# Self-driving indoor base for customer-built upper structures

**Who and why**
- For an operator that runs delivery and guide robots in shops, clinics and offices, and repairs them itself.
- It fits its own shelf, screen or cabinet on top. The base finds its way, carries the load and returns to its charger.
- Volume: 200 a year.

**Load and driving**
- Payload 40 kg, with its centre up to 150 mm above the top and close to the middle of it.
- At least 0.8 m/s on the level, fully laden.
- Starts, laden, on a 1 in 12 ramp, forward or in reverse.
- Keeps its drive over rounded humps and hollows of 8 mm in hard floors.
- Six hours between charges at an average of 60 W; recharged within 8 hours.

**Size and mass**
- Passes a 500 mm gap and turns on the spot within a 750 mm circle.
- At most 620 mm long and 400 mm high.
- At most 35 kg without payload, so that two people can lift it.

**Sensing**
- Sees obstacles in a level plane over at least 240 degrees, whatever is mounted on top.

**Stopping**
- The stop button halts the laden base within 0.5 m on the level. So does a loss of power.
- One failed contact mustn't defeat the button.

**Interfaces**
- A flat top with fixing points, a 12 V supply, a network connection and access to the stop circuit.
- Charges unaided at a dock, or from a lead plugged in by hand.

**Surroundings**
- Dry, dusty indoor floors; rooms up to 35 °C.
- A splash on the top mustn't reach the circuit boards.

**Upkeep**
- Everything that wears against the floor can be changed with hand tools, without removing the upper structure.
- The main fuse can be reached in the same state.

---

**Turning in its own length**

The 750 mm circle settles the layout. If I drive the rear wheels, say 200 mm behind the middle, the front corners of a 540 x 360 body sweep a radius of √(470² + 180²) = 503 mm, a circle of over a metre. With the driven axle 8 mm ahead of the middle, the rear corners sweep 331 mm, a circle of 662 mm. So I use two driven wheels amidships and a castor near each corner.

Castors decide the width. Their swivels stand 146 mm from the centre line. With 25 mm of trail and a 37.5 mm wheel radius, one that swings outward reaches 208.5 mm. The base is then 417 mm wide for a moment, though its body is 360.

**Six wheels on an uneven floor**

Six rigid wheels would leave a drive tyre hanging over a hollow, so the drive wheels are sprung and the payload goes to the castors. My first mass allowance is 26 kg, but I size the wheel loads for 29.5 kg. A spring of 2.5 mm wire gives about 1.6 N/mm; squeezed 45.5 mm it presses with 72 N. With the wheel unit's own weight each tyre carries 106 N. The empty base weighs 289 N, so only 77 N is left on the four castors. I can't press much harder without lifting them.

Laden, the base weighs 69.5 kg. Accelerating at 0.5 m/s² up 5 degrees takes 69.5 x (0.5 + 0.855) = 94 N, plus about 14 N of rolling drag: 54 N per tyre. On an 85 mm radius that is 4.6 N m, and it asks for friction of 54/106 = 0.51.

That figure rules out a trailing arm. With a 100 mm arm pivoted at axle height, 54 N of drive changes the tyre's load by 54 x 85/100 = 46 N. In one direction only 60 N would be left, and the tyre would need friction of 0.9. Instead each axle is clamped in a milled aluminium slide that moves straight up and down on two 10 mm ground rods. It travels 10 mm up and 17 mm down between rubber stops.

The wheel overhangs the rods by 65 mm. At worst one tyre sits on its upper stop and carries half the laden weight, say 350 N. Two ball bushes on each rod, 40 mm apart, then take 350 x 65/(2 x 40) = 284 N each, against a rating of 372 N. A sideways skid at that moment, with a friction of 0.5, can add 175 x 93/(2 x 40) + 175/4 = 247 N, which takes them over that rating. This is a weak spot: before release the bushes must be set farther apart, or be rated for at least 531 N. In that skid the hollow axle sees 350 x 40.5 + 175 x 85 = 29,000 N mm at the slide's edge, about 83 MPa across its flats. Doubled for the notch where they end, that is 166 MPa, against a yield strength of at least 305 MPa for normalised C45.

**Motors without gears**

A geared motor would give torque to spare, but also teeth that wear at the operator's expense. A direct-drive hub motor rated at 5 N m covers the 4.6 N m with 8% in hand. That is thin on an estimated mass, but only the start asks it; the steady climb takes (59 + 14) x 0.085/2 = 3.1 N m. Its 12 N m peak is worth 141 N at the floor, more than a tyre pressed down with 106 N can grip. At 110 rpm it gives 0.98 m/s.

The bell and lid are turned from 6061 bar. Their bearings' outer rings turn under the load, so both seats are bored undersize for a press fit. The 6003 in the lid locates the wheel. The 6001 floats on the axle against a wave washer, so the bell slips off for a new tyre.

**Seeing past the payload**

A scanner on the deck would be hidden by the customer's structure, and one behind the nose would see less than half a circle. I put it in a level slot 50 mm high, between 208 and 258 mm above the floor, open from 25 mm ahead of the middle. The slot's back is a wedge with flanks at 45 degrees. They stay 4.4 mm behind the edge rays of a 270 degree scan.

The cost is that the upper front overhangs. With the payload's centre over the axle, a front bolt at 186 mm carries 400 x 240/(2 x 418) = 115 N, so each side wall's band bends with 115 x 161 = 18.5 N m. The band is 97 mm high and 1.2 mm thick: 9.8 MPa, even without help from the wedge.

**Sheet metal for 200 a year**

At this volume I avoid press tools and large moulds. The shell is 1.2 mm DC01, laser cut, folded or rolled, welded and powder coated. It stands on a 3 mm S235 base plate. Black folded housings, 1.5 mm thick, pass through the plate and hold the drives. Deck, hatch, frames and brackets are 5052 sheet. The payload bolts to steel rails under the deck's sides, M4 on 418 x 338 mm, in place of four deck bolts. Four posts prop the hatch on the frames inside.

Bought parts include the motors' electrical parts, encoders, bearings, ball bushes, castors, scanner, depth sensor, computer, servo driver, battery and fan.

**Power, air and cables**

A 37 V, 14 Ah pack holds 518 Wh. The fan draws air through the slot's ceiling, and it leaves through the rear panel. Motor cables run through the hollow axles, form loops in a box under the base plate and rise through grommets. Sensor cables pass behind the wedge, out of the scan.

The stop button has two contacts. Each opens its own supply relay and enable input, and each drops one of the two relays that short the motor windings. The windings are also shorted whenever power is lost. That brakes without a mechanical brake, but doesn't lock: I estimate that the laden base creeps down a 5 degree slope at 0.17 m/s. It has to be parked on the level. On a ramp it could run into someone, so each drive wheel needs a spring-applied brake, closed by either stop contact or a power loss. The slope asks 69.5 x 0.855 x 0.085/2 = 2.5 N m of each; with half as much again for wear and weight, that makes at least 3.8 N m.

The charging contacts stand 11.3 mm proud of the rear wall and the stop button 10.2 mm, so a flat dock meets the contacts first. If the base comes in 3 degrees askew it would touch the button, so the dock's face has to leave that spot clear.

**Building it and getting back in**

Castors, drive modules, cable box, driver, battery, frames, shelf and computer go onto the base plate. The shell, with its sensors, switches and fan, is lowered over them and held by eight screws from below. Then come the two main boards, the deck, the hatch and the rear panel.

A castor comes off with four bolts from below. With four screws out of the plate under a housing, the wheel unit slides down off its rods, and six more open the motor. The motor cable plugs in at the driver, though, so replacing a whole motor means taking off the deck and what stands on it.

**Against the brief**

- Payload 40 kg: the wall sum is comfortable, 9.8 MPa against at least 140 MPa yield strength for DC01, even if the slot's sharp corner triples it. But the ball bushes go over their rating if a laden tyre skids sideways on its upper stop: missed until they are changed. With the load's centre 150 mm up, I estimate that the base stands at 13 degrees across and 18 along; to be tested.
- Speed: met, 0.98 m/s.
- Ramp: torque met, 4.6 N m to start against a peak of 12, and 3.1 of the rated 5 N m to climb. Grip to be tested.
- Humps and hollows of 8 mm: travel met, 10 up and 17 down. With the castors on humps and a drive wheel in a hollow, 16 mm is needed. A lower rubber stop as high as the upper one, 10 mm, would give 15 and leave that wheel hanging free, so it is 8 mm high; to be tested with worn tyres, which have further to drop. One worn by more than 1 mm would hang free there, so the downward travel has to grow by the wear allowed. In the hollow the spring loses 13 N, so a ramp start there needs friction of 0.58; with the castors on humps as well it loses 26 N, which asks for 0.67; to be tested.
- Six hours: met by the sum. The two diodes in the charging line hold back about 1 V of the charger's 42 V, so the pack stops near 4.1 V a cell, roughly a tenth short of full. With 10 Ah that would leave about 5.5 h, so the pack has 3.5 Ah cells, 14 Ah in all: 14 x 37 x 0.9/60 = 7.8 h, or 6.7 h if the wheel brakes average 10 W together; to be tested. Cells aged to 80% would give 6.2 h, but 5.3 h with the brakes: missed, so the pack must be larger or be replaced at 91%.
- Recharge: met. On the dock the base stays on, and its 12 V and 5 V supplies, 41 W at most, take about 1.2 A with their losses. A 2 A charger would leave 0.8 A for the pack, which needs 17.5 h. So the charger gives 4 A: 14/2.8 = 5 h plus the final taper. In the charging sockets on the rear board, two contacts of 3 A share each pole.
- 500 mm gap: met, 417 mm with castors swung out. Turning circle: met, 662 mm.
- Length and height: met, 551 mm over the contacts and 362 mm over the bolt heads.
- Mass: met on the 29.5 kg estimate; to be weighed.
- View: met, 270 degrees.
- Stopping: estimated at 0.3 m laden; to be tested. Empty, a stop from full speed may lift the rear castors briefly. If one contact fails, the other still cuts the drive's supply, but drops only one of the shorting relays. Half the motor braking, helped by the 14 N of rolling drag, would take some 0.53 m: missed, so the wheel brakes are needed here too.
- Top, 12 V, network and stop loop: met. The 12 V outlet shares 1.15 A with the relay coils; I still have to ask the operator whether that is enough.
- Docking and lead charging: both provided; docking to be tested.
- 35 °C and dust: motors are sealed at the axle, but the air intake has no filter; cooling and dust to be tested.
- Splash: a ledge under the hatch leads seepage past the two main boards. Drips at the outlet would fall on the two boards on the rear wall, so a tray welded to that wall catches them. It holds 10 ml before the water reaches the outlet's socket, and leaves 62 of the 66 mm height of the rear panel's opening for the way to the fuse; to be tested.
- Upkeep: castors met. A tyre is bonded to its bell, so tyre, bell and magnets are changed together; whether the motor cable's slack allows that from below is to be tested. The fuse's board lies just below the rear panel's opening, so a hand must reach in and down; to be tested.

**Next**

The model below has no wheel brakes yet, and that holds up its release. Room has to be found for one of at least 3.8 N m on each drive wheel. The ball bushes and the downward travel have to be changed as well. Then the stopping tests are repeated, also empty and with one contact failed.

design.py (build123d, millimetres) builds the pieces and their assembly, and ends with product, the parts list, where each made piece names the folder of its shop programs. Its other words: bodies: what moves as one, the first standing still; joins: how the copies of a body hold; joints: a tree, each at 0 in the pose drawn; stops: copies that meet at the end of a range; rolls: how it runs on the floor; springs: their two ends; cables: drawn only; order: each copy with the way it comes from, and how far; show: about six seconds of the product at work; along: threaded on before the wire is fixed; carries: the load of its use; yearly: how many are made in a year; spec: the ratings, loads, sizes and flows of such a product; drives: what moves each axis; tools: tool points with their payload. Part 1 of 3:

FILE: design.py
"""Robot chassis: two sprung hub motors, four castors, a lidar slot and a flat payload deck. x is forward, y left."""

import math

from build123d import *


# ---------------------------------------------------------------- sizes: shell and deck
LENGTH, WIDTH, HEIGHT = 540, 360, 358
SKIN = 1.2  # shell sheet
THIN, SHEET, PLATE = 1.5, 2, 3  # housings and trays; frames and brackets; base, carriers and deck
FRONT, REAR, SIDE = LENGTH / 2, -LENGTH / 2, WIDTH / 2
INSIDE = SIDE - SKIN
BASE_TOP = 106
BASE_Z, BASE_REAR, BASE_SIDE = BASE_TOP - PLATE, -250, 179
WALL_TOP = HEIGHT - PLATE
SLOT_FLOOR, SLOT_H, SLOT_END = 208, 50, 25
SLOT_TOP = SLOT_FLOOR + SLOT_H
NOSE_R = 20
WEDGE_X, WEDGE_LAP = 165, 4
WEDGE_HALF = INSIDE - (WEDGE_X - SLOT_END)  # flanks at 45 degrees leave the lidar 270 degrees
WINDOW_W, WINDOW_H, WINDOW_Z, WINDOW_LAP = 80, 30, 135, 2
VENT_D, VENT_PITCH = 3, 5
GRILLE_D, GRILLE_PITCH, GRILLE_COUNT = 2, 4, (8, 10)
INTAKE_X, INTAKE_COUNT = 202, (13, 30)
HATCH_X, HATCH_L, HATCH_W, HATCH_GAP = -57, 380, 280, 0.5
LEDGE_OUT, LEDGE_IN, LEDGE_ROOF_X = 12, 18, 40  # the ledge's reach under deck and hatch, and back over the boards
RAIL_W, RAIL_X = 20, (-246, 200)
RAIL_Y = INSIDE - RAIL_W / 2
DECK_SCREW_X, DECK_BOLT_X = (-197, -16, 144), (-232, 186)
OUTLET_L, OUTLET_W, OUTLET_SCREW_X, OUTLET_SCREW_Y = 17, 40, -257, 28
OUTLET_X = HATCH_X - HATCH_L / 2 - OUTLET_L / 2
LUG_W, LUG_LEG, LUG_HOLE = 24, 22, 13
LUG_SIDE_X, LUG_NOSE_Y = (-125, 136), 90
SILL_X, SILL_SCREW_X, SILL_SCREW_Y = -234, -242, 80  # the rear wall's bottom flange
BOSS_D, BOSS_H, STUD_L, STUD_FLANGE = 6, 10, 10, (4.5, 1)

# ---------------------------------------------------------------- sizes: rear wall, as (y, z)
PANEL_Z, PANEL_W, PANEL_H, PANEL_LAP = 301, 194, 88, 11
PANEL_VENT_Z, PANEL_VENT_COUNT = 280, (34, 5)
DRIP_L, DRIP_W, DRIP_Z, DRIP_TOP, DRIP_LIP = 28, 84, 330, 350, 8  # the drip tray leaves a hand 62 of the opening's height
STOP_AT, CUP_D, CUP_DEPTH, CUP_R, STOP_HOLE, STOP_TRAVEL = (75, 179), 64, 30, 3, 22.3, 5  # the head stands 10 proud, and 5 when latched; the dock meets the contacts before it
SWITCH_AT, SWITCH_HOLE, SWITCH_TIP = (-68, 178), 23, 10
JACK_AT, JACK_THREAD, JACK_FLATS = (-125, 178), 12, 11
AERIAL_AT, AERIAL_THREAD = (-125, 235), 10
DOCK_Z, DOCK_OPENING, DOCK_PANE, PANE_T = 183, (16, 32), (22, 40), 2
CONTACT_Z, CONTACT_Y, CONTACT_L, CONTACT_W, CONTACT_PITCH = 134, 30, 48, 12, 28
HOLDER_PAD, HOLDER_FLANGE, HOLDER_T, HOLDER_RISE, HOLDER_STUD_Y = (116, 18), (146, 24), 4, 11, 66
CONTACT_SINK, WASHER = 1.5, (3.2, 9, 0.8)

# ---------------------------------------------------------------- sizes: running gear
WHEEL_X, WHEEL_Y, WHEEL_R = 8, 137.5, 85
HOUSING_L, HOUSING_IN, HOUSING_OUT, HOUSING_Z = 184, 42, 177, 38
HOUSING_TOP = 187
RIB_W, RIB_H = 30, 14
HOUSING_HOLES, HOUSING_HOLE_Z = ((86, 3), (106, 4.5)), 49
FOOT_LEG, FOOT_RISE, FOOT_HOLE, FOOT_Y, FOOT_W, FOOT_PITCH = 22, 18, 13, 102, 100, 76
DROOP, BUMP = 17, 10  # the wheel's travel down and up
CARRIER_W = 58
CARRIER_WINDOW, CARRIER_WINDOW_AT, CARRIER_SCREW_AT, TAB_X, TAB_Y = (34, 20), (68, 83), (75, 55), 60, 64
SLIDE_Y, SLIDE_L, SLIDE_W, SLIDE_END_W, SLIDE_WAIST = 72.5, 108, 49, 18, 48
ROD_D, ROD_X, ROD_THREAD = 10, 40, 13
BUSH_OD, BUSH_L, BUSH_SPAN, BUSH_GROOVE, BUSH_GROOVE_W = 19, 29, 22, 18, 1.3  # LM10UU
BUSH_PITCH, GAP_D, GAP_X = 40, 80, 68  # two bushes on each rod, and the disc-milled gap between their eyes
CIRCLIP_T, CIRCLIP_B, CIRCLIP_LUG, CIRCLIP_GAP = 1.2, 2.5, 3.9, 3.6  # DIN 471
CLAMP_L, CLAMP_W, CLAMP_T, CLAMP_PITCH, SPIGOT_D, SPIGOT_H = 46, 48, 8, (31, 34), 24.4, 6
SPRING_OD, SPRING_WIRE, SPRING_COILS, SPRING_FREE = 30, 2.5, 12, 128  # 1.6 N/mm, 72 N as fitted: each tyre carries 106 N, and the castors still 77 N of the empty base
GUIDE_FLANGE, GUIDE_FLANGE_T, GUIDE_D = 34, 3, 15
PAD_D, PAD_TIP, PAD_H, DROOP_PAD_H, PAD_SEAT = 15, 12.5, 10, 8, 2.8
KEEL_W, KEEL_Z, KEEL_LEG, KEEL_SCREW_Y = 76, 43, 20, 24
CABLE_SLOT, CABLE_SLOT_TOP = 16, 105
CASTOR_X, CASTOR_Y, CASTOR_R, CASTOR_W, CASTOR_TRAIL = 200, 146, 37.5, 32, 25
CASTOR_PLATE, CASTOR_PLATE_T, CASTOR_HOLES = (95, 64), 2.5, (74, 45)
RACE_D, RACE_DROP, HOOD_D, FORK_W, FORK_BACK, FORK_DROP, FORK_T = 59, 14, 56, 45, 46, 78, 2

# ---------------------------------------------------------------- sizes: hub motor, z outward from the tyre's middle
TYRE_W, TYRE_CROWN, RIM_R, LIP_R = 45, 7, 66, 68
LIP_Z = (19, 21.5)
CAP_R, CAP_Z = (63, 53.5), 33.5
BELL_BORE_R, BELL_STEP_R, BELL_FLOOR, BELL_RECESS_R, BELL_RECESS_Z = 57, 52, 19, (21, 50), 30
LID_Z, LID_SPIGOT, LID_HUB_R, LID_HUB_Z = -27, 2, 21, (-33.5, -15)
LID_SCREW_R, LID_SCREWS, LID_THREAD = 61.5, 6, 13
MAGNET_W, MAGNET_T, MAGNET_POLES, AIR_GAP = 28, 2, 30, 0.5  # the back iron fills the bell's bore behind the magnets
STATOR_R, STATOR_W, STATOR_TEETH, YOKE_R, WEB_Z = BELL_STEP_R - AIR_GAP, 24, 27, (30, 35), (6, 10)
AXLE_D, AXLE_FLATS, COLLAR_D, SEAT_D, SEAT_Z, CABLE_BORE, LEAD_HOLE = 16, 14, 22, 18, (-4, 14), 8, 7
AXLE_END, AXLE_SHOULDER = -88.5, SLIDE_Y + SLIDE_W / 2 - WHEEL_Y
LEAD_HOLE_Z = (LID_HUB_Z[1] + SEAT_Z[0]) / 2
KEY_B, KEY_L, KEY_DEPTH, KEY_Z = 6, 14, 3.5, 5
INNER_BEARING, OUTER_BEARING = (17, 35, 10), (12, 28, 8)  # 6003 and 6001, sealed, C3
SEAL_OD, SEAL_W = 30, 7
SEAT_FIT, JOURNAL_FIT, LID_FIT, BELL_FIT = 0.03, 0.01, 0.03, 0.025  # interference of key and stator; of the 6003's inner ring; of the two outer rings, which turn under load in aluminium. Shafts are h6 and bores H7 on these sizes
JOURNAL_PLAY, WAVE_D, WAVE_T, WAVE_ROOM = 0.02, (12.2, 17), 0.2, 0.8  # the 6003 locates the wheel; the 6001 floats on the axle against a wave washer
READER_R, READER_PITCH, READER_GAP, ENCODER_T, ENCODER_SHOULDER_R = 23, 14, 0.8, 4, 24

# ---------------------------------------------------------------- sizes: inside
FRAME_Y, FRAME_X, FRAME_TOP, FRAME_LEG = 95, (-222, 10), 255, 22
FRAME_FOOT_Y, FRAME_REAR_FOOT, FRAME_FRONT_FOOT = 82, (-222, -112), (-80, -12)
FRAME_BASE_X, FRAME_HOUSING_X = (-200, -130), (30, 70)  # the latter from the wheel's middle
POST_X, POST_Y = (-212, -81), 105
POST_D, POST_THREAD, POST_FOOT, POST_SQUEEZE = 12, 12, (8.4, 10, 3), 0.3
SHELF_X, SHELF_WALL_W, SHELF_WALL_TOP, SHELF_SCREW_X, SHELF_VENT_COUNT = (-165, 12), 186, 322, (-150, -20), (34, 3)
SHELF_TOP = FRAME_TOP + SHEET
BATTERY_X, BATTERY = -80, (200, 74, 72)  # 10S4P; a 28 Ah pack, 139 high, fits under a taller strap
TRAY_END, TRAY_LIP, STRAP_W, STRAP_SCREW_Y, MAT_T, FOAM_T = 22, 25, 44, 12, 1, 4  # the foam as squeezed
FOAM_FREE = 6
GROMMET_X, GROMMET_Y, GROMMET_HOLE, GROMMET_BORES = 80, 15, 20, ((-3, 6), (3.5, 4))  # each bore's place and size
CLIP_Y, CLIP_Z = (88, 78, 68, 58, 0, -68, -78, -88), 333  # where the harness crosses the shelf's wall
DRIVER_X, DRIVER, DRIVER_HOLES, TERMINAL_X, TERMINAL_H = 185, (97, 130, 31), (70, 140), 146, 12
COMPUTER_X, COMPUTER, COMPUTER_HOLES, PORT_Z = -75, (130, 150, 45), (90, 164), 275
IMU, IMU_PITCH = (30, 24, 12), 42
RESISTOR_AT, RESISTOR, RESISTOR_PITCH = (-52, 18.5), (46, 22, 15), 58
EAR_T = 3
BASE_WINDOWS = ((DRIVER_X, (70, 104)), (-138, (48, 54)))
LIDAR_X, LIDAR_Z, LIDAR_FOOT, LIDAR_FOOT_H, LIDAR_D, LIDAR_H, LIDAR_HOLE, LIDAR_PITCH = 210, 167, 60, 36, 43, 85, 60, 46
BRACKET_L, BRACKET_W, BRACKET_LEG, BRACKET_HOLES = 90, 110, 18, (70, 130)
SENSOR_HOLES = (90, 42)
FAN_S, FAN_T, FAN_PITCH, FAN_HOLE, FAN_BORE, FAN_HUB, FAN_BLADES, GASKET_T = 60, 15, 50, 3.5, 57, 29, 7, 1
SHROUD_L, SHROUD_W = 67, 152  # inside
CARD_X, CARD_Y, CARD_Z, CARD_L, CARD_W, CARD_LIP, CARD_SCREWS = 140, 106, 322, 192, 104, 7.5, (176, 70)
CROSS_LEG, STANDOFF_H = 19, 6
PCB_T, POWER_PINS = 1.6, {"XT30": (2, 5, 2.7), "XT60": (2, 7.2, 4.5), "VH3": (3, 3.96, 1.7)}  # count, pitch, hole
MAIN_BOARD, MAIN_HOLES = (160, 100), (150, 84)
REAR_BOARD, REAR_HOLES, REAR_BOARD_AT = (68, 45), (60, 37), (59, 235.5)
DOCK_BOARD, DOCK_HOLES = (36, 58), (28, 50)
CLEAR = {3: 3.4, 4: 4.5, 5: 5.5, 6: 6.6}  # clearance holes
WIDE = {3: 4, 4: 5.2, 5: 6.2, 6: 7}  # clearance holes that meet a weldment
CLINCH = {3: (4.2, 6.3, 1.5), 4: (5.4, 7.9, 2), 5: (6.4, 8.7, 2), 6: (8.7, 11, 4)}  # shank, body, height

# Sockets on the boards: reference: (kind, x, y, turn). Unturned, a side socket opens toward -y
# Sockets of one board that differ in pin-out differ in poles or series too, so that their leads can't be swapped
POWER_SOCKETS = {"J1": ("XT30 side", -67, -28, -90), "J2": ("XT30 side", -20, -37, 0), "J3": ("XH5 side", -71, 13, -90), "J4": ("XH2 side", -71, -13, -90), "J5": ("XH2 side", -45, -41, 0),
                 "J6": ("XH2 side", 35, -41, 0), "J7": ("XH8 side", 55, -41, 0), "J8": ("XH4 side", -71, 28, -90), "J9": ("VH3 side", 6, -36, 0), "J10": ("VH3 side", 20, -36, 0)}
CONTROL_SOCKETS = {"J1": ("XH8 side", 55, 41, 180), "J2": ("XH6 side", 6, 41, 180), "J3": ("XH5 side", -71, 28, -90), "J4": ("XH4 side", -60, 41, 180),
                   "J5": ("XH4 side", -25, 41, 180), "J6": ("PH4 side", -74, 13, -90), "J7": ("XH3 side", -71, -2, -90)}
REAR_SOCKETS = {"J1": ("XT30 top", -15, 14, 0), "J2": ("XT60 top", 12, 1, 0), "J3": ("XT30 top", 15, 14, 180), "J4": ("XH5 top", -18, -14, 0), "J5": ("XH5 top", -2, -14, 0),
                "J6": ("XH3 top", -28, 0, 90)}
XH_SIDE_POLES, XH_TOP_POLES = (2, 3, 4, 5, 6, 8), (3, 4, 5)
SOCKET_EXIT = {"XT30 side": (0, -21, 2.6), "VH3 side": (0, -18, 4.3), "PH4 side": (0, -8.3, 2.4), **{f"XH{n} side": (0, -12, 3.2) for n in XH_SIDE_POLES},
               "XT30 top": (0, 0, 18), "XT60 top": (0, 0, 24), **{f"XH{n} top": (0, 0, 10) for n in XH_TOP_POLES}}
SOCKET_W = {"XT30": 10.2, "XT60": 15.6, "VH3": 11.8, "PH4": 9.9, **{f"XH{n}": 2.5 * n + 2.4 for n in XH_SIDE_POLES}}
SOCKET_T = {"XT30 top": 5.2, "XT60 top": 8.2, **{f"XH{n} top": 5.2 for n in XH_TOP_POLES}}
SOCKET_AMPS = {"XT30": 15, "XT60": 30, "VH3": 10, "PH4": 2, **{f"XH{n}": 3 for n in XH_SIDE_POLES}}

LOW, HIGH = (Align.CENTER, Align.CENTER, Align.MIN), (Align.CENTER, Align.CENTER, Align.MAX)
CUT = Mode.SUBTRACT
UP, DOWN, AHEAD, BACK, LEFT, RIGHT = (0, 0, 1), (0, 0, -1), (1, 0, 0), (-1, 0, 0), (0, 1, 0), (0, -1, 0)


# ---------------------------------------------------------------- helpers
def pair(half, middle=0):
    return middle - half, middle + half


def grid(xs, ys):
    return [(x, y) for x in xs for y in ys]


def corners(pitch, x=0, y=0):
    return grid(pair(pitch[0] / 2, x), pair(pitch[1] / 2, y))


def field(count, pitch, x=0, y=0):
    return grid(*[[middle + (k - (n - 1) / 2) * pitch for k in range(n)] for n, middle in zip(count, (x, y))])


def circles(points, d):
    return Sketch([Pos(*p) * Face(Wire.make_circle(d / 2)) for p in points])


def outline(points):
    face = Face(Wire.make_polygon([(x, y, 0) for x, y in points]))
    return Sketch([face if face.normal_at().Z > 0 else -face])


def oblong(xs, ys):
    return outline([(xs[0], ys[0]), (xs[1], ys[0]), (xs[1], ys[1]), (xs[0], ys[1])])


def strip(points, t, r=None):
    """The section of a folded sheet. The points follow one face, the metal lies to their left, and r is the inside radius (t if left out)."""
    near = [Vector(*p) for p in points]
    ways = [(b - a).normalized() for a, b in zip(near, near[1:])]
    lefts = [Vector(-w.Y, w.X) for w in ways]
    far = [p + (a + b) * (t / (1 + a.dot(b))) for p, a, b in zip(near, lefts[:1] + lefts, lefts + lefts[-1:])]
    with BuildSketch() as section:
        add(outline([(p.X, p.Y) for p in near + far[::-1]]))
        for p, q, a, b in zip(near[1:], far[1:], ways, ways[1:]):
            outer, inner = (p, q) if a.cross(b).Z > 0 else (q, p)
            fillet(section.vertices().sort_by_distance(outer)[0], (r or t) + t)
            fillet(section.vertices().sort_by_distance(inner)[0], r or t)
    return section.sketch


def facing(point, way, x_dir=None):
    """A place whose z points that way. On a wall, its y points up."""
    return Location(Plane(point, x_dir or (Vector(UP).cross(Vector(way)) if not way[2] else AHEAD), way))


def on_rear(at, depth=0, way=BACK):
    """A place at (y, z) on the rear wall, depth in from its outer face."""
    return facing((REAR + depth, *at), way)


# ---------------------------------------------------------------- patterns that several pieces share
CASTORS = [Pos(x, y, BASE_Z) * Rot(0, 0, 0 if x > 0 else 180) for x in (CASTOR_X, -CASTOR_X) for y in (CASTOR_Y, -CASTOR_Y)]
CASTOR_BOLTS = [p for c in CASTORS for p in corners(CASTOR_HOLES, c.position.X, c.position.Y)]
FOOT_SCREWS = [(x, side * y) for side in (1, -1) for x, y in corners((HOUSING_L + 2 * FOOT_HOLE, FOOT_PITCH), WHEEL_X, FOOT_Y)]
KEEL_PITCH = (HOUSING_L + KEEL_LEG + 4, 2 * KEEL_SCREW_Y)
LUGS = [Pos(x, side * INSIDE, BASE_TOP) * Rot(0, 0, -90 * side) for side in (1, -1) for x in LUG_SIDE_X] + [Pos(FRONT - SKIN, y, BASE_TOP) * Rot(0, 0, 180) for y in pair(LUG_NOSE_Y)]
SILL_SCREWS = grid([SILL_SCREW_X], pair(SILL_SCREW_Y))
SHELL_SCREWS = [tuple((lug * Pos(LUG_HOLE, 0)).position)[:2] for lug in LUGS] + SILL_SCREWS
FRAME_BASE_SCREWS = grid(FRAME_BASE_X, pair(FRAME_FOOT_Y))
FRAME_HOUSING_SCREWS = grid([WHEEL_X - x for x in FRAME_HOUSING_X], pair(FRAME_FOOT_Y))
HOUSING_NUTS = [(x, FRAME_FOOT_Y) for half in FRAME_HOUSING_X for x in pair(half)]  # a housing serves either side
STRAP_PITCH = (BATTERY[0] + TRAY_END + 6, 2 * STRAP_SCREW_Y)
BASE_NUTS = FRAME_BASE_SCREWS + corners(STRAP_PITCH, BATTERY_X) + corners(DRIVER_HOLES, DRIVER_X)
KEEL_STUDS = grid(pair(IMU_PITCH / 2), [0]) + grid(pair(RESISTOR_PITCH / 2, RESISTOR_AT[0]), RESISTOR_AT[1:])
GROMMETS = grid([GROMMET_X], pair(GROMMET_Y))
POSTS = grid(POST_X, pair(POST_Y))
SHELF_SCREWS = grid(SHELF_SCREW_X, pair(POST_Y + 2))
HATCH_SCREWS = corners((HATCH_L - 20, HATCH_W - 20), HATCH_X)
DECK_SCREWS, DECK_BOLTS = grid(DECK_SCREW_X, pair(RAIL_Y)), grid(DECK_BOLT_X, pair(RAIL_Y))
OUTLET_SCREWS = grid([OUTLET_SCREW_X], pair(OUTLET_SCREW_Y))
PANEL_PITCH = (PANEL_W - PANEL_LAP, PANEL_H - PANEL_LAP)
FAN_SCREWS = corners((FAN_PITCH, FAN_PITCH), INTAKE_X)
CARD_SCREW_Y = [y for middle in pair(CARD_Y) for y in pair(CARD_SCREWS[1] / 2, middle)]
CONTACT_SCREWS = [y for middle in pair(CONTACT_Y) for y in pair(CONTACT_PITCH / 2, middle)]
CLAMP_Z = WHEEL_R + AXLE_FLATS / 2
SPRING_Z = CLAMP_Z + CLAMP_T
SPRING_FITTED = HOUSING_TOP - THIN - GUIDE_FLANGE_T - SPRING_Z
GUIDE_L = HOUSING_TOP - THIN - PAD_H - BUMP - SPIGOT_H - SPRING_Z
EYE_H = BUSH_SPAN - 2 * BUSH_GROOVE_W - 0.2  # between a bush's circlips
SLIDE_Z, SLIDE_H = HOUSING_Z + DROOP_PAD_H + DROOP, BUSH_PITCH + EYE_H
ROD_L = HOUSING_TOP - THIN - HOUSING_Z
RODS, CARRIER_SCREWS = grid(pair(ROD_X), [SLIDE_Y]), grid(pair(CARRIER_SCREW_AT[0]), CARRIER_SCREW_AT[1:])
TRAY_TOP = BASE_TOP + THIN
BATTERY_Z = TRAY_TOP + MAT_T
BRACKET_TOP = SLOT_FLOOR - SKIN - BOSS_H


# ---------------------------------------------------------------- base and shell
def make_base_plate():
    with BuildPart() as plate:
        with BuildSketch() as plan:
            add(oblong((BASE_REAR, FRONT - 1), pair(BASE_SIDE)))
            fillet(plan.vertices().group_by(Axis.X)[-1], NOSE_R - 1)
            fillet(plan.vertices().group_by(Axis.X)[0], 4)
            with Locations(*grid([WHEEL_X], pair(SIDE))):  # the drive housings slide in from the sides
                RectangleRounded(HOUSING_L + 1, 2 * (SIDE - HOUSING_IN) + 1, 1, mode=CUT)
            for x, size in BASE_WINDOWS:  # the servo driver and the battery tray shut these, and shed their heat through them
                with Locations((x, 0)):
                    RectangleRounded(*size, 8, mode=CUT)
        extrude(amount=PLATE)
        for points, d in ((SHELL_SCREWS, WIDE[4]), (GROMMETS, GROMMET_HOLE), (CASTOR_BOLTS + FOOT_SCREWS, CLINCH[6][0]), (BASE_NUTS, CLINCH[4][0]), (corners(KEEL_PITCH, WHEEL_X), 3)):
            with Locations(*points):
                Hole(d / 2)
    return plate.part


def make_side_wall():
    """Lies in XZ, and serves both sides."""
    with BuildPart() as wall:
        with BuildSketch(Plane.XZ) as side:
            add(outline([(REAR, BASE_TOP), (FRONT - NOSE_R, BASE_TOP), (FRONT - NOSE_R, SLOT_FLOOR), (SLOT_END, SLOT_FLOOR), (SLOT_END, SLOT_TOP), (FRONT, SLOT_TOP), (FRONT, WALL_TOP), (REAR, WALL_TOP)]))
            fillet([side.vertices().sort_by_distance((*p, 0))[0] for p in ((FRONT, SLOT_TOP), (REAR, BASE_TOP))], 2 * SKIN)  # follows the folds of brow and rear wall
        extrude(amount=SKIN / 2, both=True)
    return wall.part


def make_rear_wall():
    with BuildPart() as wall:
        extrude(Plane.XZ * strip([(REAR, WALL_TOP), (REAR, BASE_TOP), (SILL_X, BASE_TOP)], SKIN), amount=INSIDE, both=True)
        with BuildSketch(Plane.XY.offset(BASE_TOP)):
            with Locations(*grid([SILL_X], pair(SIDE))):  # clears the castors' nuts
                RectangleRounded(2 * (SILL_X - BASE_REAR) - 4, 140, 3)
            add(circles(SILL_SCREWS, CLINCH[4][0]))
        extrude(amount=SKIN, mode=CUT)
        with BuildSketch(Plane.YZ.offset(REAR)):
            with Locations((0, PANEL_Z)):
                RectangleRounded(PANEL_W - 2 * PANEL_LAP, PANEL_H - 2 * PANEL_LAP, 3)
            with Locations((0, DOCK_Z)):
                RectangleRounded(*DOCK_OPENING, 2)
            with Locations((0, CONTACT_Z)):
                RectangleRounded(HOLDER_PAD[0] + 0.8, HOLDER_PAD[1] + 0.8, 2)
            add(circles(corners(PANEL_PITCH, 0, PANEL_Z), CLINCH[3][0]))
            for at, d in ((STOP_AT, CUP_D + 0.3), (SWITCH_AT, SWITCH_HOLE), (JACK_AT, JACK_THREAD + 0.2), (AERIAL_AT, AERIAL_THREAD + 0.4)):
                add(circles([at], d))
            with Locations(*grid(JACK_AT[:1], pair(JACK_FLATS / 2 + 1.1, JACK_AT[1]))):  # two flats keep the charge socket from turning
                Rectangle(JACK_THREAD, 2, mode=CUT)
        extrude(amount=SKIN, mode=CUT)
    return wall.part


def slot_plan():
    """Floor and ceiling of the slot, from the wedge forward."""
    back = [(SLOT_END - WEDGE_LAP, INSIDE), (WEDGE_X - WEDGE_LAP, WEDGE_HALF)]
    return outline([(FRONT, -INSIDE), (FRONT, INSIDE), *back, *[(x, -y) for x, y in back[::-1]]])


def make_brow():
    """The upper front, folded under as the slot's ceiling, with the air intake."""
    vents = [p for p in field(INTAKE_COUNT, VENT_PITCH, INTAKE_X) if min(math.dist(p, boss) for boss in FAN_SCREWS) > VENT_PITCH]
    with BuildPart() as brow:
        extrude(Plane.XZ * strip([(0, SLOT_TOP), (FRONT, SLOT_TOP), (FRONT, WALL_TOP)], SKIN), amount=INSIDE, both=True)
        extrude(slot_plan(), amount=HEIGHT, mode=Mode.INTERSECT)
        extrude(circles(vents, VENT_D), amount=HEIGHT, mode=CUT)
    return brow.part


def make_nose():
    back = FRONT - NOSE_R
    with BuildPart() as nose:
        with BuildSketch(Plane.XY.offset(BASE_TOP)):
            RectangleRounded(LENGTH, WIDTH, NOSE_R)
            RectangleRounded(LENGTH - 2 * SKIN, WIDTH - 2 * SKIN, NOSE_R - SKIN, mode=CUT)
            add(oblong((back, FRONT), pair(SIDE)), mode=Mode.INTERSECT)
        extrude(amount=SLOT_FLOOR - BASE_TOP)
        extrude(Plane.YZ.offset(back) * oblong(pair(WINDOW_W / 2 + 0.2), pair(WINDOW_H / 2 + 0.2, WINDOW_Z)), amount=NOSE_R, mode=CUT)
    return nose.part


def make_slot_floor():
    with BuildPart() as floor:
        with BuildSketch():
            add(slot_plan())
            RectangleRounded(LENGTH - 2 * SKIN, WIDTH - 2 * SKIN, NOSE_R - SKIN, mode=Mode.INTERSECT)
            add(circles([(LIDAR_X, 0)], LIDAR_HOLE), mode=CUT)
        extrude(amount=SKIN)
    return floor.part


def make_wedge():
    with BuildPart() as wedge:
        extrude(strip([(SLOT_END, -INSIDE), (WEDGE_X, -WEDGE_HALF), (WEDGE_X, WEDGE_HALF), (SLOT_END, INSIDE)], SKIN), amount=SLOT_H)
        extrude(Plane.YZ.offset(WEDGE_X) * circles(field(GRILLE_COUNT, GRILLE_PITCH, 0, SLOT_H / 2), GRILLE_D), amount=-SKIN, mode=CUT)
    return wedge.part


def make_shell_lug():
    with BuildPart() as lug:
        extrude(Plane.XZ * strip([(0, LUG_LEG), (0, 0), (LUG_LEG, 0)], SHEET), amount=LUG_W / 2, both=True)
        with Locations((LUG_HOLE, 0)):
            Hole(CLINCH[4][0] / 2)
    return lug.part


def make_deck_rail():
    with BuildPart() as rail:
        extrude(oblong(RAIL_X, pair(RAIL_W / 2)), amount=-PLATE)
        for xs, d in ((DECK_SCREW_X, 3), (DECK_BOLT_X, CLINCH[4][0])):
            with Locations(*grid(xs, [0])):
                Hole(d / 2)
    return rail.part


def make_cross_rail():
    """An angle between the side walls; its screw line is x = 0."""
    web = CROSS_LEG - 7
    with BuildPart() as rail:
        extrude(Plane.XZ * strip([(web, -CROSS_LEG), (web, 0), (web - CROSS_LEG, 0)], THIN), amount=INSIDE, both=True)
        with Locations(*grid([0], CARD_SCREW_Y)):
            Hole(CLINCH[3][0] / 2)
        with Locations(*[(x - CARD_X - CARD_SCREWS[0] / 2, y) for x, y in FAN_SCREWS[2:]]):  # the fan's front screws and their key pass here
            Hole(7 / 2)
    return rail.part


def make_stop_cup():
    """Sinks the stop button into the rear wall. Its floor lies on z = 0."""
    with BuildPart() as cup:
        revolve(Plane.XZ * strip([(STOP_HOLE / 2, 0), (CUP_D / 2, 0), (CUP_D / 2, CUP_DEPTH)], SKIN, CUP_R), axis=Axis.Z)
    return cup.part


def make_drip_tray():
    """Hangs inside the rear wall, under the payload socket. A folded trough with its ends welded in tight."""
    back, half = REAR + SKIN, DRIP_W / 2
    front, lap = back + DRIP_L, 0.3
    with BuildPart() as tray:
        extrude(Plane.XZ * strip([(back, DRIP_TOP), (back, DRIP_Z), (front, DRIP_Z), (front, DRIP_Z + DRIP_LIP)], SKIN), amount=half, both=True)
        with Locations(*[((back + front) / 2, y, DRIP_Z + SKIN - lap) for y in pair(half - SKIN / 2)]):
            Box(DRIP_L - 2 * SKIN + 2 * lap, SKIN, DRIP_LIP - SKIN + lap, align=LOW)
    return tray.part


def make_rear_panel():
    with BuildPart() as panel:
        with BuildSketch():
            RectangleRounded(PANEL_W, PANEL_H, 2)
        extrude(amount=SKIN)
        extrude(circles(field(PANEL_VENT_COUNT, VENT_PITCH, 0, PANEL_VENT_Z - PANEL_Z), VENT_D), amount=SKIN, mode=CUT)
        with GridLocations(*PANEL_PITCH, 2, 2):
            Hole(CLEAR[3] / 2)
    return panel.part


def make_deck():
    with BuildPart() as deck:
        with BuildSketch():
            Rectangle(LENGTH, WIDTH)
            with Locations((HATCH_X, 0)):
                Rectangle(HATCH_L, HATCH_W, mode=CUT)
            with Locations((OUTLET_X, 0)):
                Rectangle(OUTLET_L, OUTLET_W, mode=CUT)
        extrude(amount=-PLATE)
        with Locations(*DECK_SCREWS, *OUTLET_SCREWS):
            CounterSinkHole(CLEAR[3] / 2, 1.12 * 3, counter_sink_angle=90)
        with Locations(*DECK_BOLTS):
            Hole(WIDE[4] / 2)
    return deck.part


def make_hatch():
    with BuildPart() as hatch:
        with Locations((HATCH_X, 0)):
            Box(HATCH_L - 2 * HATCH_GAP, HATCH_W - 2 * HATCH_GAP, PLATE, align=HIGH)
        with Locations(*HATCH_SCREWS, *POSTS):
            CounterSinkHole(CLEAR[4] / 2, 1.12 * 4, counter_sink_angle=90)
    return hatch.part


def make_hatch_ledge():
    """Its front bar roofs both boards: what seeps in round the hatch drips off behind them."""
    back = HATCH_X - HATCH_L / 2 + LEDGE_IN
    with BuildPart() as ledge:
        with BuildSketch():
            with Locations((HATCH_X, 0)):
                RectangleRounded(HATCH_L + 2 * LEDGE_OUT, HATCH_W + 2 * LEDGE_OUT, 4)
            with Locations(((back + LEDGE_ROOF_X) / 2, 0)):
                RectangleRounded(LEDGE_ROOF_X - back, HATCH_W - 2 * LEDGE_IN, 6, mode=CUT)
            with Locations((OUTLET_X, 0)):
                RectangleRounded(OUTLET_L + 4, 2 * OUTLET_SCREW_Y + 16, 2, mode=CUT)
        extrude(amount=-SHEET)
        with Locations(*HATCH_SCREWS):
            Hole(CLINCH[4][0] / 2)
    return ledge.part


def make_window():
    """Stepped, so that it lies flush in the nose and is bonded from inside."""
    with BuildPart() as window:
        with BuildSketch():
            RectangleRounded(WINDOW_W + 2 * WINDOW_LAP, WINDOW_H + 2 * WINDOW_LAP, 3)
        extrude(amount=SKIN - PLATE)
        Box(WINDOW_W, WINDOW_H, SKIN, align=LOW)
    return window.part


def make_dock_pane():
    with BuildPart() as pane:
        with BuildSketch():
            RectangleRounded(*DOCK_PANE, 3)
        extrude(amount=PANE_T)
    return pane.part


def make_contact_holder():
    """Its flange lies inside the rear wall, z below 0; its pad carries the contacts through it."""
    with BuildPart() as holder:
        with BuildSketch():
            RectangleRounded(*HOLDER_FLANGE, 4)
        extrude(amount=-HOLDER_T)
        with BuildSketch():
            RectangleRounded(*HOLDER_PAD, 2)
        extrude(amount=HOLDER_RISE)
        with BuildSketch(Plane.XY.offset(HOLDER_RISE)):
            with GridLocations(2 * CONTACT_Y, 0, 2, 1):
                RectangleRounded(CONTACT_L + 0.6, CONTACT_W + 0.6, 2)
        extrude(amount=-CONTACT_SINK, mode=CUT)
        with Locations(*grid(CONTACT_SCREWS, [0])):
            Hole(CLEAR[3] / 2)
        with Locations(*grid(pair(HOLDER_STUD_Y), [0])):  # sunk for the studs' flanges; the nuts bear on large washers, at 0.4 N m
            CounterBoreHole(WIDE[3] / 2, STUD_FLANGE[0] / 2 + 0.5, STUD_FLANGE[1] + 0.3)
    return holder.part


def make_charging_contact():
    with BuildPart() as contact:
        with BuildSketch():
            RectangleRounded(CONTACT_L, CONTACT_W, 2)
        extrude(amount=-PLATE)
        with GridLocations(CONTACT_PITCH, 0, 2, 1):
            CounterSinkHole(CLEAR[3] / 2, 1.12 * 3, counter_sink_angle=90)
    return contact.part


# ---------------------------------------------------------------- drive module, drawn for the left side with the wheel at x = 0
def make_housing():
    half = HOUSING_L / 2
    with BuildPart() as housing:
        extrude(Plane.XY.offset(HOUSING_Z) * strip([(half, HOUSING_IN), (half, HOUSING_OUT), (-half, HOUSING_OUT), (-half, HOUSING_IN)], THIN), amount=HOUSING_TOP - HOUSING_Z)
        for y, d in HOUSING_HOLES:
            extrude(Plane.YZ * circles([(y, HOUSING_HOLE_Z)], d), amount=half, both=True, mode=CUT)
    return housing.part


def make_housing_lid():
    """Top and inner wall, with two tabs for the carrier. The cable's slot is open below, so that the wheel comes out downward."""
    with BuildPart() as lid:
        extrude(Plane.YZ * strip([(HOUSING_OUT - THIN, HOUSING_TOP), (HOUSING_IN, HOUSING_TOP), (HOUSING_IN, HOUSING_Z), (TAB_Y, HOUSING_Z)], THIN), amount=HOUSING_L / 2 - THIN, both=True)
        fillet(lid.edges().filter_by(Axis.Z).group_by(Axis.Y)[-1], THIN)
        with BuildSketch(Plane.XZ):
            with Locations((0, HOUSING_Z)):
                RectangleRounded(2 * TAB_X, 12, 2)
                SlotOverall(2 * (CABLE_SLOT_TOP - HOUSING_Z), CABLE_SLOT, rotation=90)
        extrude(amount=-TAB_Y, mode=CUT)
        for points, d in ((RODS + [(0, SLIDE_Y)], CLEAR[5]), (HOUSING_NUTS, CLINCH[4][0])):
            extrude(Plane.XY.offset(HOUSING_TOP) * circles(points, d), amount=-THIN, mode=CUT)
        extrude(Plane.XY.offset(HOUSING_Z) * circles(CARRIER_SCREWS, CLINCH[5][0]), amount=THIN, mode=CUT)
    return lid.part


def make_housing_rib():
    """Lies across the housing's top, and takes the wheel's load from the bump stop to both side walls."""
    half, start = RIB_W / 2, HOUSING_IN + 2 * THIN
    with BuildPart() as rib:
        extrude(Plane.XZ.offset(-start) * strip([(-half, RIB_H), (-half, 0), (half, 0), (half, RIB_H)], THIN), amount=start - HOUSING_OUT)
        with Locations((0, SLIDE_Y)):
            Hole(CLEAR[5] / 2)
    return rib.part


def make_housing_foot():
    with BuildPart() as foot:
        extrude(Plane.XZ * strip([(0, FOOT_RISE), (0, 0), (FOOT_LEG, 0)], SHEET), amount=FOOT_W / 2, both=True)
        with Locations(*grid([FOOT_HOLE], pair(FOOT_PITCH / 2))):
            Hole(WIDE[6] / 2)
    return foot.part


def make_slide_carrier():
    """Lies under the housing's walls, and holds the rods' lower ends and the droop stop. With its four screws out, the wheel slides off the rods."""
    with BuildPart() as carrier:
        with BuildSketch():
            add(oblong(pair(HOUSING_L / 2), (HOUSING_IN, HOUSING_IN + CARRIER_W)))
            with Locations(*grid(pair(CARRIER_WINDOW_AT[0]), CARRIER_WINDOW_AT[1:])):  # grit falls out here
                RectangleRounded(*CARRIER_WINDOW, 6, mode=CUT)
        extrude(amount=-PLATE)
        for points, d in ((RODS, CLEAR[5]), (CARRIER_SCREWS, WIDE[5]), ([(0, SLIDE_Y)], 3)):
            with Locations(*points):
                Hole(d / 2)
    return carrier.part


def make_guide_rod():
    """Ground shaft, h6. Each end's screw is tightened with the slide at that end, which sets the two rods parallel."""
    with BuildPart() as rod:
        Cylinder(ROD_D / 2, ROD_L, align=LOW)
        chamfer(rod.edges().filter_by(GeomType.CIRCLE), 0.5)
        for z, align in ((0, LOW), (ROD_L, HIGH)):
            with Locations((0, 0, z)):
                Cylinder(5 / 2, ROD_THREAD, align=align, mode=CUT)
                Cylinder(4.2 / 2, ROD_THREAD + 3, align=align, mode=CUT)
    return rod.part


SLIDE_SEAT, SLIDE_SEAT_W, SLIDE_STEP, CLAMP_THREAD = WHEEL_R - AXLE_FLATS / 2 - SLIDE_Z, AXLE_D + 0.1, CLAMP_Z - 1 - SLIDE_Z, 19  # seat and step from the slide's underside
SLIDE_HALF = [(SLIDE_WAIST / 2, -SLIDE_W / 2), *grid([SLIDE_L / 2], pair(SLIDE_END_W / 2)), (SLIDE_WAIST / 2, SLIDE_W / 2)]
SLIDE_PLAN = SLIDE_HALF + [(-x, -y) for x, y in SLIDE_HALF]


def make_wheel_slide():
    """Carries the axle straight up and down, so that neither driving nor braking changes the tyre's load. Each end is forked: two ball bushes, one above the other, take the wheel's overhang."""
    with BuildPart() as slide:
        extrude(outline(SLIDE_PLAN), amount=SLIDE_H)
        for width, z in ((SLIDE_WAIST, SLIDE_STEP), (SLIDE_SEAT_W, SLIDE_SEAT)):
            with Locations((0, 0, z)):
                Box(width, SLIDE_W, SLIDE_H, align=LOW, mode=CUT)
        chamfer(slide.edges().filter_by(Axis.Y).group_by(Axis.Z)[-2].filter_by(lambda e: abs(e.center().X) < SLIDE_SEAT_W), 0.5)
        with GridLocations(2 * ROD_X, 0, 2, 1):
            Hole(BUSH_OD / 2)
        chamfer(slide.edges().filter_by(GeomType.CIRCLE), 0.3)
        with Locations(*[(x, 0, SLIDE_H / 2) for x in pair(GAP_X)]):
            Cylinder(GAP_D / 2, BUSH_PITCH - EYE_H, mode=CUT)
        with Locations(*[(x, y, SLIDE_STEP) for x, y in corners(CLAMP_PITCH)]):
            Hole(5 / 2)
            Cylinder(6 / 2, CLAMP_THREAD, align=HIGH, mode=CUT)
    return slide.part


def make_axle_clamp():
    """Presses on the axle's upper flat, 1 mm clear of the slide; its screws take 4 N m. Its spigot seats the spring."""
    with BuildPart() as clamp:
        with BuildSketch():
            RectangleRounded(CLAMP_L, CLAMP_W, 5)
        extrude(amount=CLAMP_T)
        Cylinder(SPIGOT_D / 2, CLAMP_T + SPIGOT_H, align=LOW)
        chamfer(clamp.edges().group_by(Axis.Z)[-1], 0.5)
        with GridLocations(*CLAMP_PITCH, 2, 2):
            Hole(CLEAR[6] / 2)
    return clamp.part


GUIDE_THREADS = ((5, 4.2, 13), (3, 2.5, 9))  # thread, core and depth, at the flange and at the tip


def make_spring_guide():
    """Upper spring seat, z down from the housing's top. Its tip carries the bump stop."""
    with BuildPart() as guide:
        Cylinder(GUIDE_FLANGE / 2, GUIDE_FLANGE_T, align=LOW)
        Cylinder(SPIGOT_D / 2, GUIDE_FLANGE_T + SPIGOT_H, align=LOW)
        chamfer(guide.edges().group_by(Axis.Z)[-1], 1)
        Cylinder(GUIDE_D / 2, GUIDE_L, align=LOW)
        for z, align, (d, core, depth) in zip((0, GUIDE_L), (LOW, HIGH), GUIDE_THREADS):
            with Locations((0, 0, z)):
                Cylinder(d / 2, depth, align=align, mode=CUT)
                Cylinder(core / 2, depth + 3, align=align, mode=CUT)
    return guide.part


def make_spring():
    return make_ring(SPRING_OD - 2 * SPRING_WIRE, SPRING_OD, SPRING_FITTED)


def make_keel():
    """The box under the base plate's waist: it guards the motor cables' loops, carries the IMU and cools the braking resistor."""
    half, side, fold = HOUSING_L / 2, KEEL_W / 2, 2 * THIN
    ends = [(-half - KEEL_LEG, BASE_Z - THIN), (-half, BASE_Z - THIN), (-half, KEEL_Z)]
    with BuildPart() as keel:
        extrude(Plane.XZ * strip(ends + [(-x, z) for x, z in ends[::-1]], THIN), amount=side, both=True)
        with Locations(*[(0, y, KEEL_Z) for y in pair(side)]):
            Box(HOUSING_L, 2 * fold, fold + 1, align=LOW, mode=CUT)
        extrude(Plane.YZ * strip([(-side, BASE_Z - 1), (-side, KEEL_Z), (side, KEEL_Z), (side, BASE_Z - 1)], THIN), amount=half - fold - 1, both=True)
        with BuildSketch(Plane.XZ):
            with Locations((0, BASE_Z)):
                SlotOverall(86, CABLE_SLOT, rotation=90)
        extrude(amount=side, both=True, mode=CUT)
        with GridLocations(*KEEL_PITCH, 2, 2):
            Hole(WIDE[3] / 2)
        with Locations(*KEEL_STUDS):
            Hole(3 / 2)
    return keel.part


# ---------------------------------------------------------------- hub motor: 27 slots, 30 poles, direct drive
BELL_POCKET, BELL_RELIEF_R, BELL_RELIEF = BELL_FLOOR + OUTER_BEARING[2], 11.5, 0.5
WAVE_Z, AXLE_TIP = BELL_FLOOR - WAVE_ROOM, BELL_POCKET - 0.5
BELL_SEAT_R, LID_SEAT_R = (OUTER_BEARING[1] - BELL_FIT) / 2, (INNER_BEARING[1] - LID_FIT) / 2
LID_JOURNAL_R, BELL_JOURNAL_R, STATOR_SEAT_R = (INNER_BEARING[0] + JOURNAL_FIT) / 2, (OUTER_BEARING[0] - JOURNAL_PLAY) / 2, (SEAT_D + SEAT_FIT) / 2
AXLE_LONG_END = [(AXLE_D / 2 - 0.5, AXLE_END), (AXLE_D / 2, AXLE_END + 0.5), (AXLE_D / 2, AXLE_SHOULDER), (LID_JOURNAL_R, AXLE_SHOULDER + 1.5), (LID_JOURNAL_R, LID_HUB_Z[1]), (COLLAR_D / 2, LID_HUB_Z[1])]
AXLE_SHORT_END = [(BELL_JOURNAL_R - 0.4, AXLE_TIP), (BELL_JOURNAL_R, AXLE_TIP - 0.7), (BELL_JOURNAL_R, WAVE_Z), (AXLE_D / 2, WAVE_Z), (AXLE_D / 2, SEAT_Z[1]),
                  (STATOR_SEAT_R - 0.4, SEAT_Z[1]), (STATOR_SEAT_R, SEAT_Z[1] - 0.7), (STATOR_SEAT_R, SEAT_Z[0]), (COLLAR_D / 2, SEAT_Z[0])]
CABLE_BORE_TIP = LEAD_HOLE_Z + 5
AXLE_BORE = [(0, CABLE_BORE_TIP), (CABLE_BORE / 2, CABLE_BORE_TIP - 0.3 * CABLE_BORE), (CABLE_BORE / 2, AXLE_END)]


def make_axle():
    with BuildPart() as axle:
        revolve(Plane.XZ * outline(AXLE_LONG_END + AXLE_SHORT_END[::-1] + [(0, AXLE_TIP)] + AXLE_BORE), axis=Axis.Z)
        with Locations(*[(0, y, AXLE_END) for y in pair(AXLE_FLATS / 2 + 2)]):
            Box(AXLE_D, 4, AXLE_SHOULDER - AXLE_END, align=LOW, mode=CUT)
        extrude(Plane.XZ * circles([(0, LEAD_HOLE_Z)], LEAD_HOLE), amount=-COLLAR_D, mode=CUT)
        with BuildSketch(Plane.XZ.offset(KEY_DEPTH - SEAT_D / 2)):
            with Locations((0, KEY_Z)):
                SlotOverall(KEY_L, KEY_B - SEAT_FIT, rotation=90)
        extrude(amount=-KEY_B, mode=CUT)
    return axle.part


BELL_OUTSIDE = [(CAP_R[1], CAP_Z), (CAP_R[0], LIP_Z[1]), (LIP_R, LIP_Z[1]), (LIP_R, LIP_Z[0]), (RIM_R, LIP_Z[0]), (RIM_R, 0.5 - TYRE_W / 2), (RIM_R - 0.5, -TYRE_W / 2)]
BELL_INSIDE = [(BELL_BORE_R + 0.5, -TYRE_W / 2), (BELL_BORE_R, 0.5 - TYRE_W / 2), (BELL_BORE_R, MAGNET_W / 2), (BELL_STEP_R, MAGNET_W / 2), (BELL_STEP_R, BELL_FLOOR),
               (BELL_SEAT_R + 0.5, BELL_FLOOR), (BELL_SEAT_R, BELL_FLOOR + 0.5), (BELL_SEAT_R, BELL_POCKET),
               (BELL_RELIEF_R, BELL_POCKET), (BELL_RELIEF_R, BELL_POCKET + BELL_RELIEF), (0, BELL_POCKET + BELL_RELIEF)]


def make_motor_bell():
    with BuildPart() as bell:
        revolve(Plane.XZ * outline([(0, CAP_Z), *BELL_OUTSIDE, *BELL_INSIDE]), axis=Axis.Z)
        for inner, depth in ((BELL_RECESS_R[0], ENCODER_T), (ENCODER_SHOULDER_R, BELL_RECESS_Z - BELL_FLOOR)):  # the encoder ring stops on the step between them
            with BuildSketch(Plane.XY.offset(BELL_FLOOR)):
                Circle(BELL_RECESS_R[1])
                Circle(inner, mode=CUT)
            extrude(amount=depth, mode=CUT)
        with Locations((0, 0, -TYRE_W / 2)):
            with PolarLocations(LID_SCREW_R, LID_SCREWS):
                Cylinder(4 / 2, LID_THREAD, align=LOW, mode=CUT)
                Cylinder(3.3 / 2, LID_THREAD + 2.5, align=LOW, mode=CUT)
    return bell.part


LID_SPIGOT_R, LID_SPIGOT_Z, LID_BEARING_Z = BELL_BORE_R - 0.05, LID_SPIGOT - TYRE_W / 2, LID_HUB_Z[1] - INNER_BEARING[2]
LID_INNER_FACE = [(LID_HUB_R, LID_HUB_Z[1]), (LID_HUB_R, LID_SPIGOT_Z), (LID_SPIGOT_R - 0.4, LID_SPIGOT_Z), (LID_SPIGOT_R, LID_SPIGOT_Z - 0.4), (LID_SPIGOT_R, -TYRE_W / 2), (LIP_R, -TYRE_W / 2)]
LID_OUTER_FACE = [(LID_HUB_R, LID_HUB_Z[0]), (LID_HUB_R, LID_Z), (LIP_R, LID_Z)]

LID_BORE = [(LID_SEAT_R + 0.5, LID_HUB_Z[1]), (LID_SEAT_R, LID_HUB_Z[1] - 0.5), (LID_SEAT_R, LID_BEARING_Z), (SEAL_OD / 2 + 0.4, LID_BEARING_Z), (SEAL_OD / 2, LID_BEARING_Z - 1), (SEAL_OD / 2, LID_HUB_Z[0])]


def make_motor_lid():
    with BuildPart() as lid:
        revolve(Plane.XZ * outline(LID_INNER_FACE + LID_OUTER_FACE[::-1] + LID_BORE[::-1]), axis=Axis.Z)
        with Locations(facing((0, 0, LID_Z), DOWN)):
            with PolarLocations(LID_SCREW_R, LID_SCREWS):
                CounterSinkHole(CLEAR[4] / 2, 1.12 * 4, depth=10, counter_sink_angle=90)
    return lid.part


def make_tyre():
    half, shoulder, bore, rebate = TYRE_W / 2, WHEEL_R - TYRE_CROWN, RIM_R + 0.02, LIP_R + 0.02
    with BuildPart() as tyre:
        with BuildSketch(Plane.XZ):
            with BuildLine():
                Polyline((shoulder, -half), (bore, -half), (bore, LIP_Z[0]), (rebate, LIP_Z[0]), (rebate, half), (shoulder, half))
                ThreePointArc((shoulder, half), (WHEEL_R, 0), (shoulder, -half))
            make_face()
        revolve(axis=Axis.Z)
    return tyre.part


TOOTH_W, SHOE_T = 4, 2


def make_stator():
    with BuildPart() as stator:
        with BuildSketch():
            Circle(STATOR_R)
            Circle(STATOR_R - SHOE_T, mode=CUT)
            with PolarLocations(STATOR_R, STATOR_TEETH, start_angle=180 / STATOR_TEETH):
                Rectangle(3 * SHOE_T, 2.4, mode=CUT)
            with PolarLocations((YOKE_R[1] + STATOR_R - SHOE_T) / 2, STATOR_TEETH):
                Rectangle(STATOR_R - SHOE_T - YOKE_R[1] + 1, TOOTH_W)
            Circle(YOKE_R[1])
            Circle(YOKE_R[0], mode=CUT)
        extrude(amount=STATOR_W / 2, both=True)
        with Locations((0, 0, WEB_Z[0])):
            Cylinder(YOKE_R[0], WEB_Z[1] - WEB_Z[0], align=LOW)
        with Locations((0, 0, SEAT_Z[0])):
            Cylinder(SEAT_D / 2 + 6, SEAT_Z[1] - SEAT_Z[0], align=LOW)
        Hole(SEAT_D / 2)
        extrude(oblong(pair(KEY_B / 2), (0, SEAT_D / 2 + 2.8)), amount=STATOR_W, both=True, mode=CUT)
        with PolarLocations(READER_R, 3, start_angle=30, angular_range=180):
            Hole(5)
        with Locations(*grid(pair(READER_PITCH / 2), [-READER_R])):
            Hole(3 / 2)
    return stator.part


def make_winding():
    with BuildPart() as winding:
        with BuildSketch(Plane.YZ.offset(YOKE_R[1] + 1)):
            RectangleRounded(TOOTH_W + 4, STATOR_W + 6, 3.5)
            Rectangle(TOOTH_W, STATOR_W, mode=CUT)
        one = extrude(amount=STATOR_R - SHOE_T - YOKE_R[1] - 2, mode=Mode.PRIVATE)
        with PolarLocations(0, STATOR_TEETH):
            add(one)
        with BuildSketch(Plane.XY.offset(-STATOR_W / 2)):  # the links between the coils
            Circle(YOKE_R[1] + 2)
            Circle(YOKE_R[1] - 2, mode=CUT)
        extrude(amount=-2)
    return winding.part


def make_magnet_ring():
    with BuildPart() as ring:
        with BuildSketch():
            Circle(BELL_STEP_R + MAGNET_T)
            with PolarLocations(BELL_STEP_R + MAGNET_T / 2, MAGNET_POLES):
                Rectangle(2 * MAGNET_T, 1.2, mode=CUT)
            Circle(BELL_STEP_R, mode=CUT)
        extrude(amount=MAGNET_W / 2, both=True)
        with BuildSketch():  # back iron
            Circle(BELL_BORE_R - 0.02)
            Circle(BELL_STEP_R + MAGNET_T, mode=CUT)
        extrude(amount=MAGNET_W / 2, both=True)
    return ring.part


def make_encoder_reader():
    with BuildPart() as reader:
        Box(READER_PITCH + 6, 8, PCB_T, align=LOW)
        Box(7, 8, BELL_FLOOR - WEB_Z[1] - READER_GAP, align=LOW)
        with GridLocations(READER_PITCH, 0, 2, 1):
            Hole(CLEAR[3] / 2)
    return reader.part


def make_shaft_seal():
    r, room = INNER_BEARING[0] / 2, (SEAL_OD - INNER_BEARING[0]) / 2
    case = [(0.93, 0), (1, 0.1), (1, 0.9), (0.93, 1), (0.76, 1), (0.72, 0.95), (0.72, 0.28)]
    lip = [(0.3, 0.28), (0.25, 0.42), (0.36, 0.8), (0.3, 0.95), (0.23, 0.95), (0, 0.72), (0.2, 0.28), (0.22, 0)]
    with BuildPart() as seal:
        revolve(Plane.XZ * outline([(r + a * room, b * SEAL_W) for a, b in case] + [(r + a * SEAL_W, b * SEAL_W) for a, b in lip]), axis=Axis.Z)
    return seal.part


def make_cable_bush(hole, bore, length):
    """One grips the motor cable in the axle's mouth, another guards the leads where they leave it. Both are 0.4 larger than their holes."""
    with BuildPart() as bush:
        Cylinder(hole / 2 + 0.2, length, align=LOW)
        Cylinder(hole / 2 + 1, 1.5, align=HIGH)
        Hole(bore / 2)
    return bush.part


def make_wave_washer():
    """Drawn 0.3 into the inner ring that it preloads."""
    wave = (WAVE_ROOM + 0.3 - WAVE_T) / 2
    rims = [Edge.make_spline([(d / 2 * math.cos(a), d / 2 * math.sin(a), wave + wave * math.cos(3 * a)) for a in map(math.radians, range(0, 360, 10))], periodic=True) for d in WAVE_D]
    with BuildPart() as washer:
        extrude(Face.make_surface_from_curves(*rims), amount=WAVE_T, dir=UP)
    return washer.part


def make_key():
    with BuildPart() as key:
        with BuildSketch():
            SlotOverall(KEY_L, KEY_B)
        extrude(amount=KEY_B)
    return key.part


def make_ring(bore, outside, width):
    with BuildPart() as ring:
        Cylinder(outside / 2, width, align=LOW)
        Hole(bore / 2)
    return ring.part


def make_inner_ring(bore, outside, width):
    return make_ring(bore, bore + 0.32 * (outside - bore), width)


def make_outer_ring(bore, outside, width):
    return make_ring(bore + 0.35 * (outside - bore), outside, width)


# ---------------------------------------------------------------- frame and brackets
def make_frame_left():
    """Stands on the base plate and on a drive housing, and carries the shelf; the hatch's posts stand on its top flange."""
    low, out, inner = HOUSING_TOP + RIB_H + 2, FRAME_Y + FRAME_LEG, FRAME_Y - FRAME_LEG
    with BuildPart() as frame:
        extrude(Plane.YZ.offset(FRAME_X[0]) * strip([(FRAME_Y, low), (FRAME_Y, FRAME_TOP - SHEET), (out, FRAME_TOP - SHEET)], SHEET), amount=FRAME_X[1] - FRAME_X[0])
        for (start, end), z in ((FRAME_REAR_FOOT, BASE_TOP), (FRAME_FRONT_FOOT, HOUSING_TOP)):
            extrude(Plane.YZ.offset(start) * strip([(inner, z), (FRAME_Y, z), (FRAME_Y, low + SHEET)], SHEET), amount=end - start)
        with BuildSketch(Plane.XZ):
            with Locations((sum(FRAME_REAR_FOOT) / 2, (BASE_TOP + FRAME_TOP) / 2)):
                RectangleRounded(60, 96, 10)
            with Locations((sum(FRAME_FRONT_FOOT) / 2, (HOUSING_TOP + FRAME_TOP) / 2)):
                RectangleRounded(44, 28, 10)
        extrude(amount=-SIDE, mode=CUT)
        for points, d in ((FRAME_BASE_SCREWS + FRAME_HOUSING_SCREWS, WIDE[4]), ([(WHEEL_X - ROD_X, SLIDE_Y)], 13), (SHELF_SCREWS, CLINCH[4][0])):  # 13 clears a rod's screw
            with Locations(*[(x, y, FRAME_TOP) for x, y in points if y > 0]):
                Hole(d / 2, depth=HEIGHT)
    return frame.part


def make_frame_right():
    with BuildPart() as frame:
        add(mirror(make_frame_left(), about=Plane.XZ, mode=Mode.PRIVATE))
    return frame.part


POST_L = WALL_TOP - FRAME_TOP - POST_FOOT[2] + POST_SQUEEZE


def make_payload_post():
    """Screwed under the hatch, which it props on a frame. It stands loose on a rubber foot, so that shell and frame needn't line up."""
    with BuildPart() as post:
        Cylinder(POST_D / 2, POST_L, align=LOW)
        chamfer(post.edges().filter_by(GeomType.CIRCLE), 0.5)
        with Locations((0, 0, POST_L)):
            Cylinder(4 / 2, POST_THREAD, align=HIGH, mode=CUT)
            Cylinder(3.3 / 2, POST_THREAD + 3, align=HIGH, mode=CUT)
    return post.part


def make_post_foot():
    with BuildPart() as foot:
        Cone(POST_FOOT[0] / 2, POST_FOOT[1] / 2, POST_FOOT[2], align=HIGH)
    return foot.part


def make_shelf():
    rise, half = SHELF_WALL_TOP - FRAME_TOP, FRAME_Y + FRAME_LEG
    with BuildPart() as shelf:
        with BuildSketch():
            add(oblong((SHELF_X[0], SHELF_X[1] - 2 * SHEET - 1), pair(half)))
            with Locations(*grid(POST_X[1:], pair(half))):
                SlotOverall(2 * (half - POST_Y) + POST_D + 4, POST_D + 4, rotation=90, mode=CUT)
            add(circles(SHELF_SCREWS, WIDE[4]), mode=CUT)
            add(circles(corners(COMPUTER_HOLES, COMPUTER_X), CLINCH[4][0]), mode=CUT)
        extrude(amount=SHEET)
        extrude(Plane.XZ * strip([(0, 0), (SHELF_X[1], 0), (SHELF_X[1], rise)], SHEET), amount=SHELF_WALL_W / 2, both=True)
        extrude(Plane.YZ.offset(SHELF_X[1]) * circles(field(SHELF_VENT_COUNT, VENT_PITCH, 0, rise - 11), VENT_D), amount=-SHEET, mode=CUT)
    return shelf.part


def make_battery_tray():
    half = BATTERY[1] / 2 + 2 * THIN + 0.5
    with BuildPart() as tray:
        extrude(Plane.YZ * strip([(-half, TRAY_LIP), (-half, 0), (half, 0), (half, TRAY_LIP)], THIN), amount=BATTERY[0] / 2 + TRAY_END, both=True)
        with GridLocations(*STRAP_PITCH, 2, 2):
            Hole(WIDE[4] / 2)
        with Locations(*corners(KEEL_PITCH, WHEEL_X - BATTERY_X)[:2]):  # room for the keel screws' tips
            Hole(CLEAR[6] / 2)
    return tray.part


def make_battery_strap():
    half, top = BATTERY[0] / 2 + 1, MAT_T + BATTERY[2] + FOAM_T
    end = [(-BATTERY[0] / 2 - TRAY_END, 0), (-half, 0), (-half, top)]
    with BuildPart() as strap:
        extrude(Plane.XZ * strip(end + [(-x, z) for x, z in end[::-1]], THIN), amount=STRAP_W / 2, both=True)
        with GridLocations(*STRAP_PITCH, 2, 2):
            Hole(WIDE[4] / 2)
    return strap.part
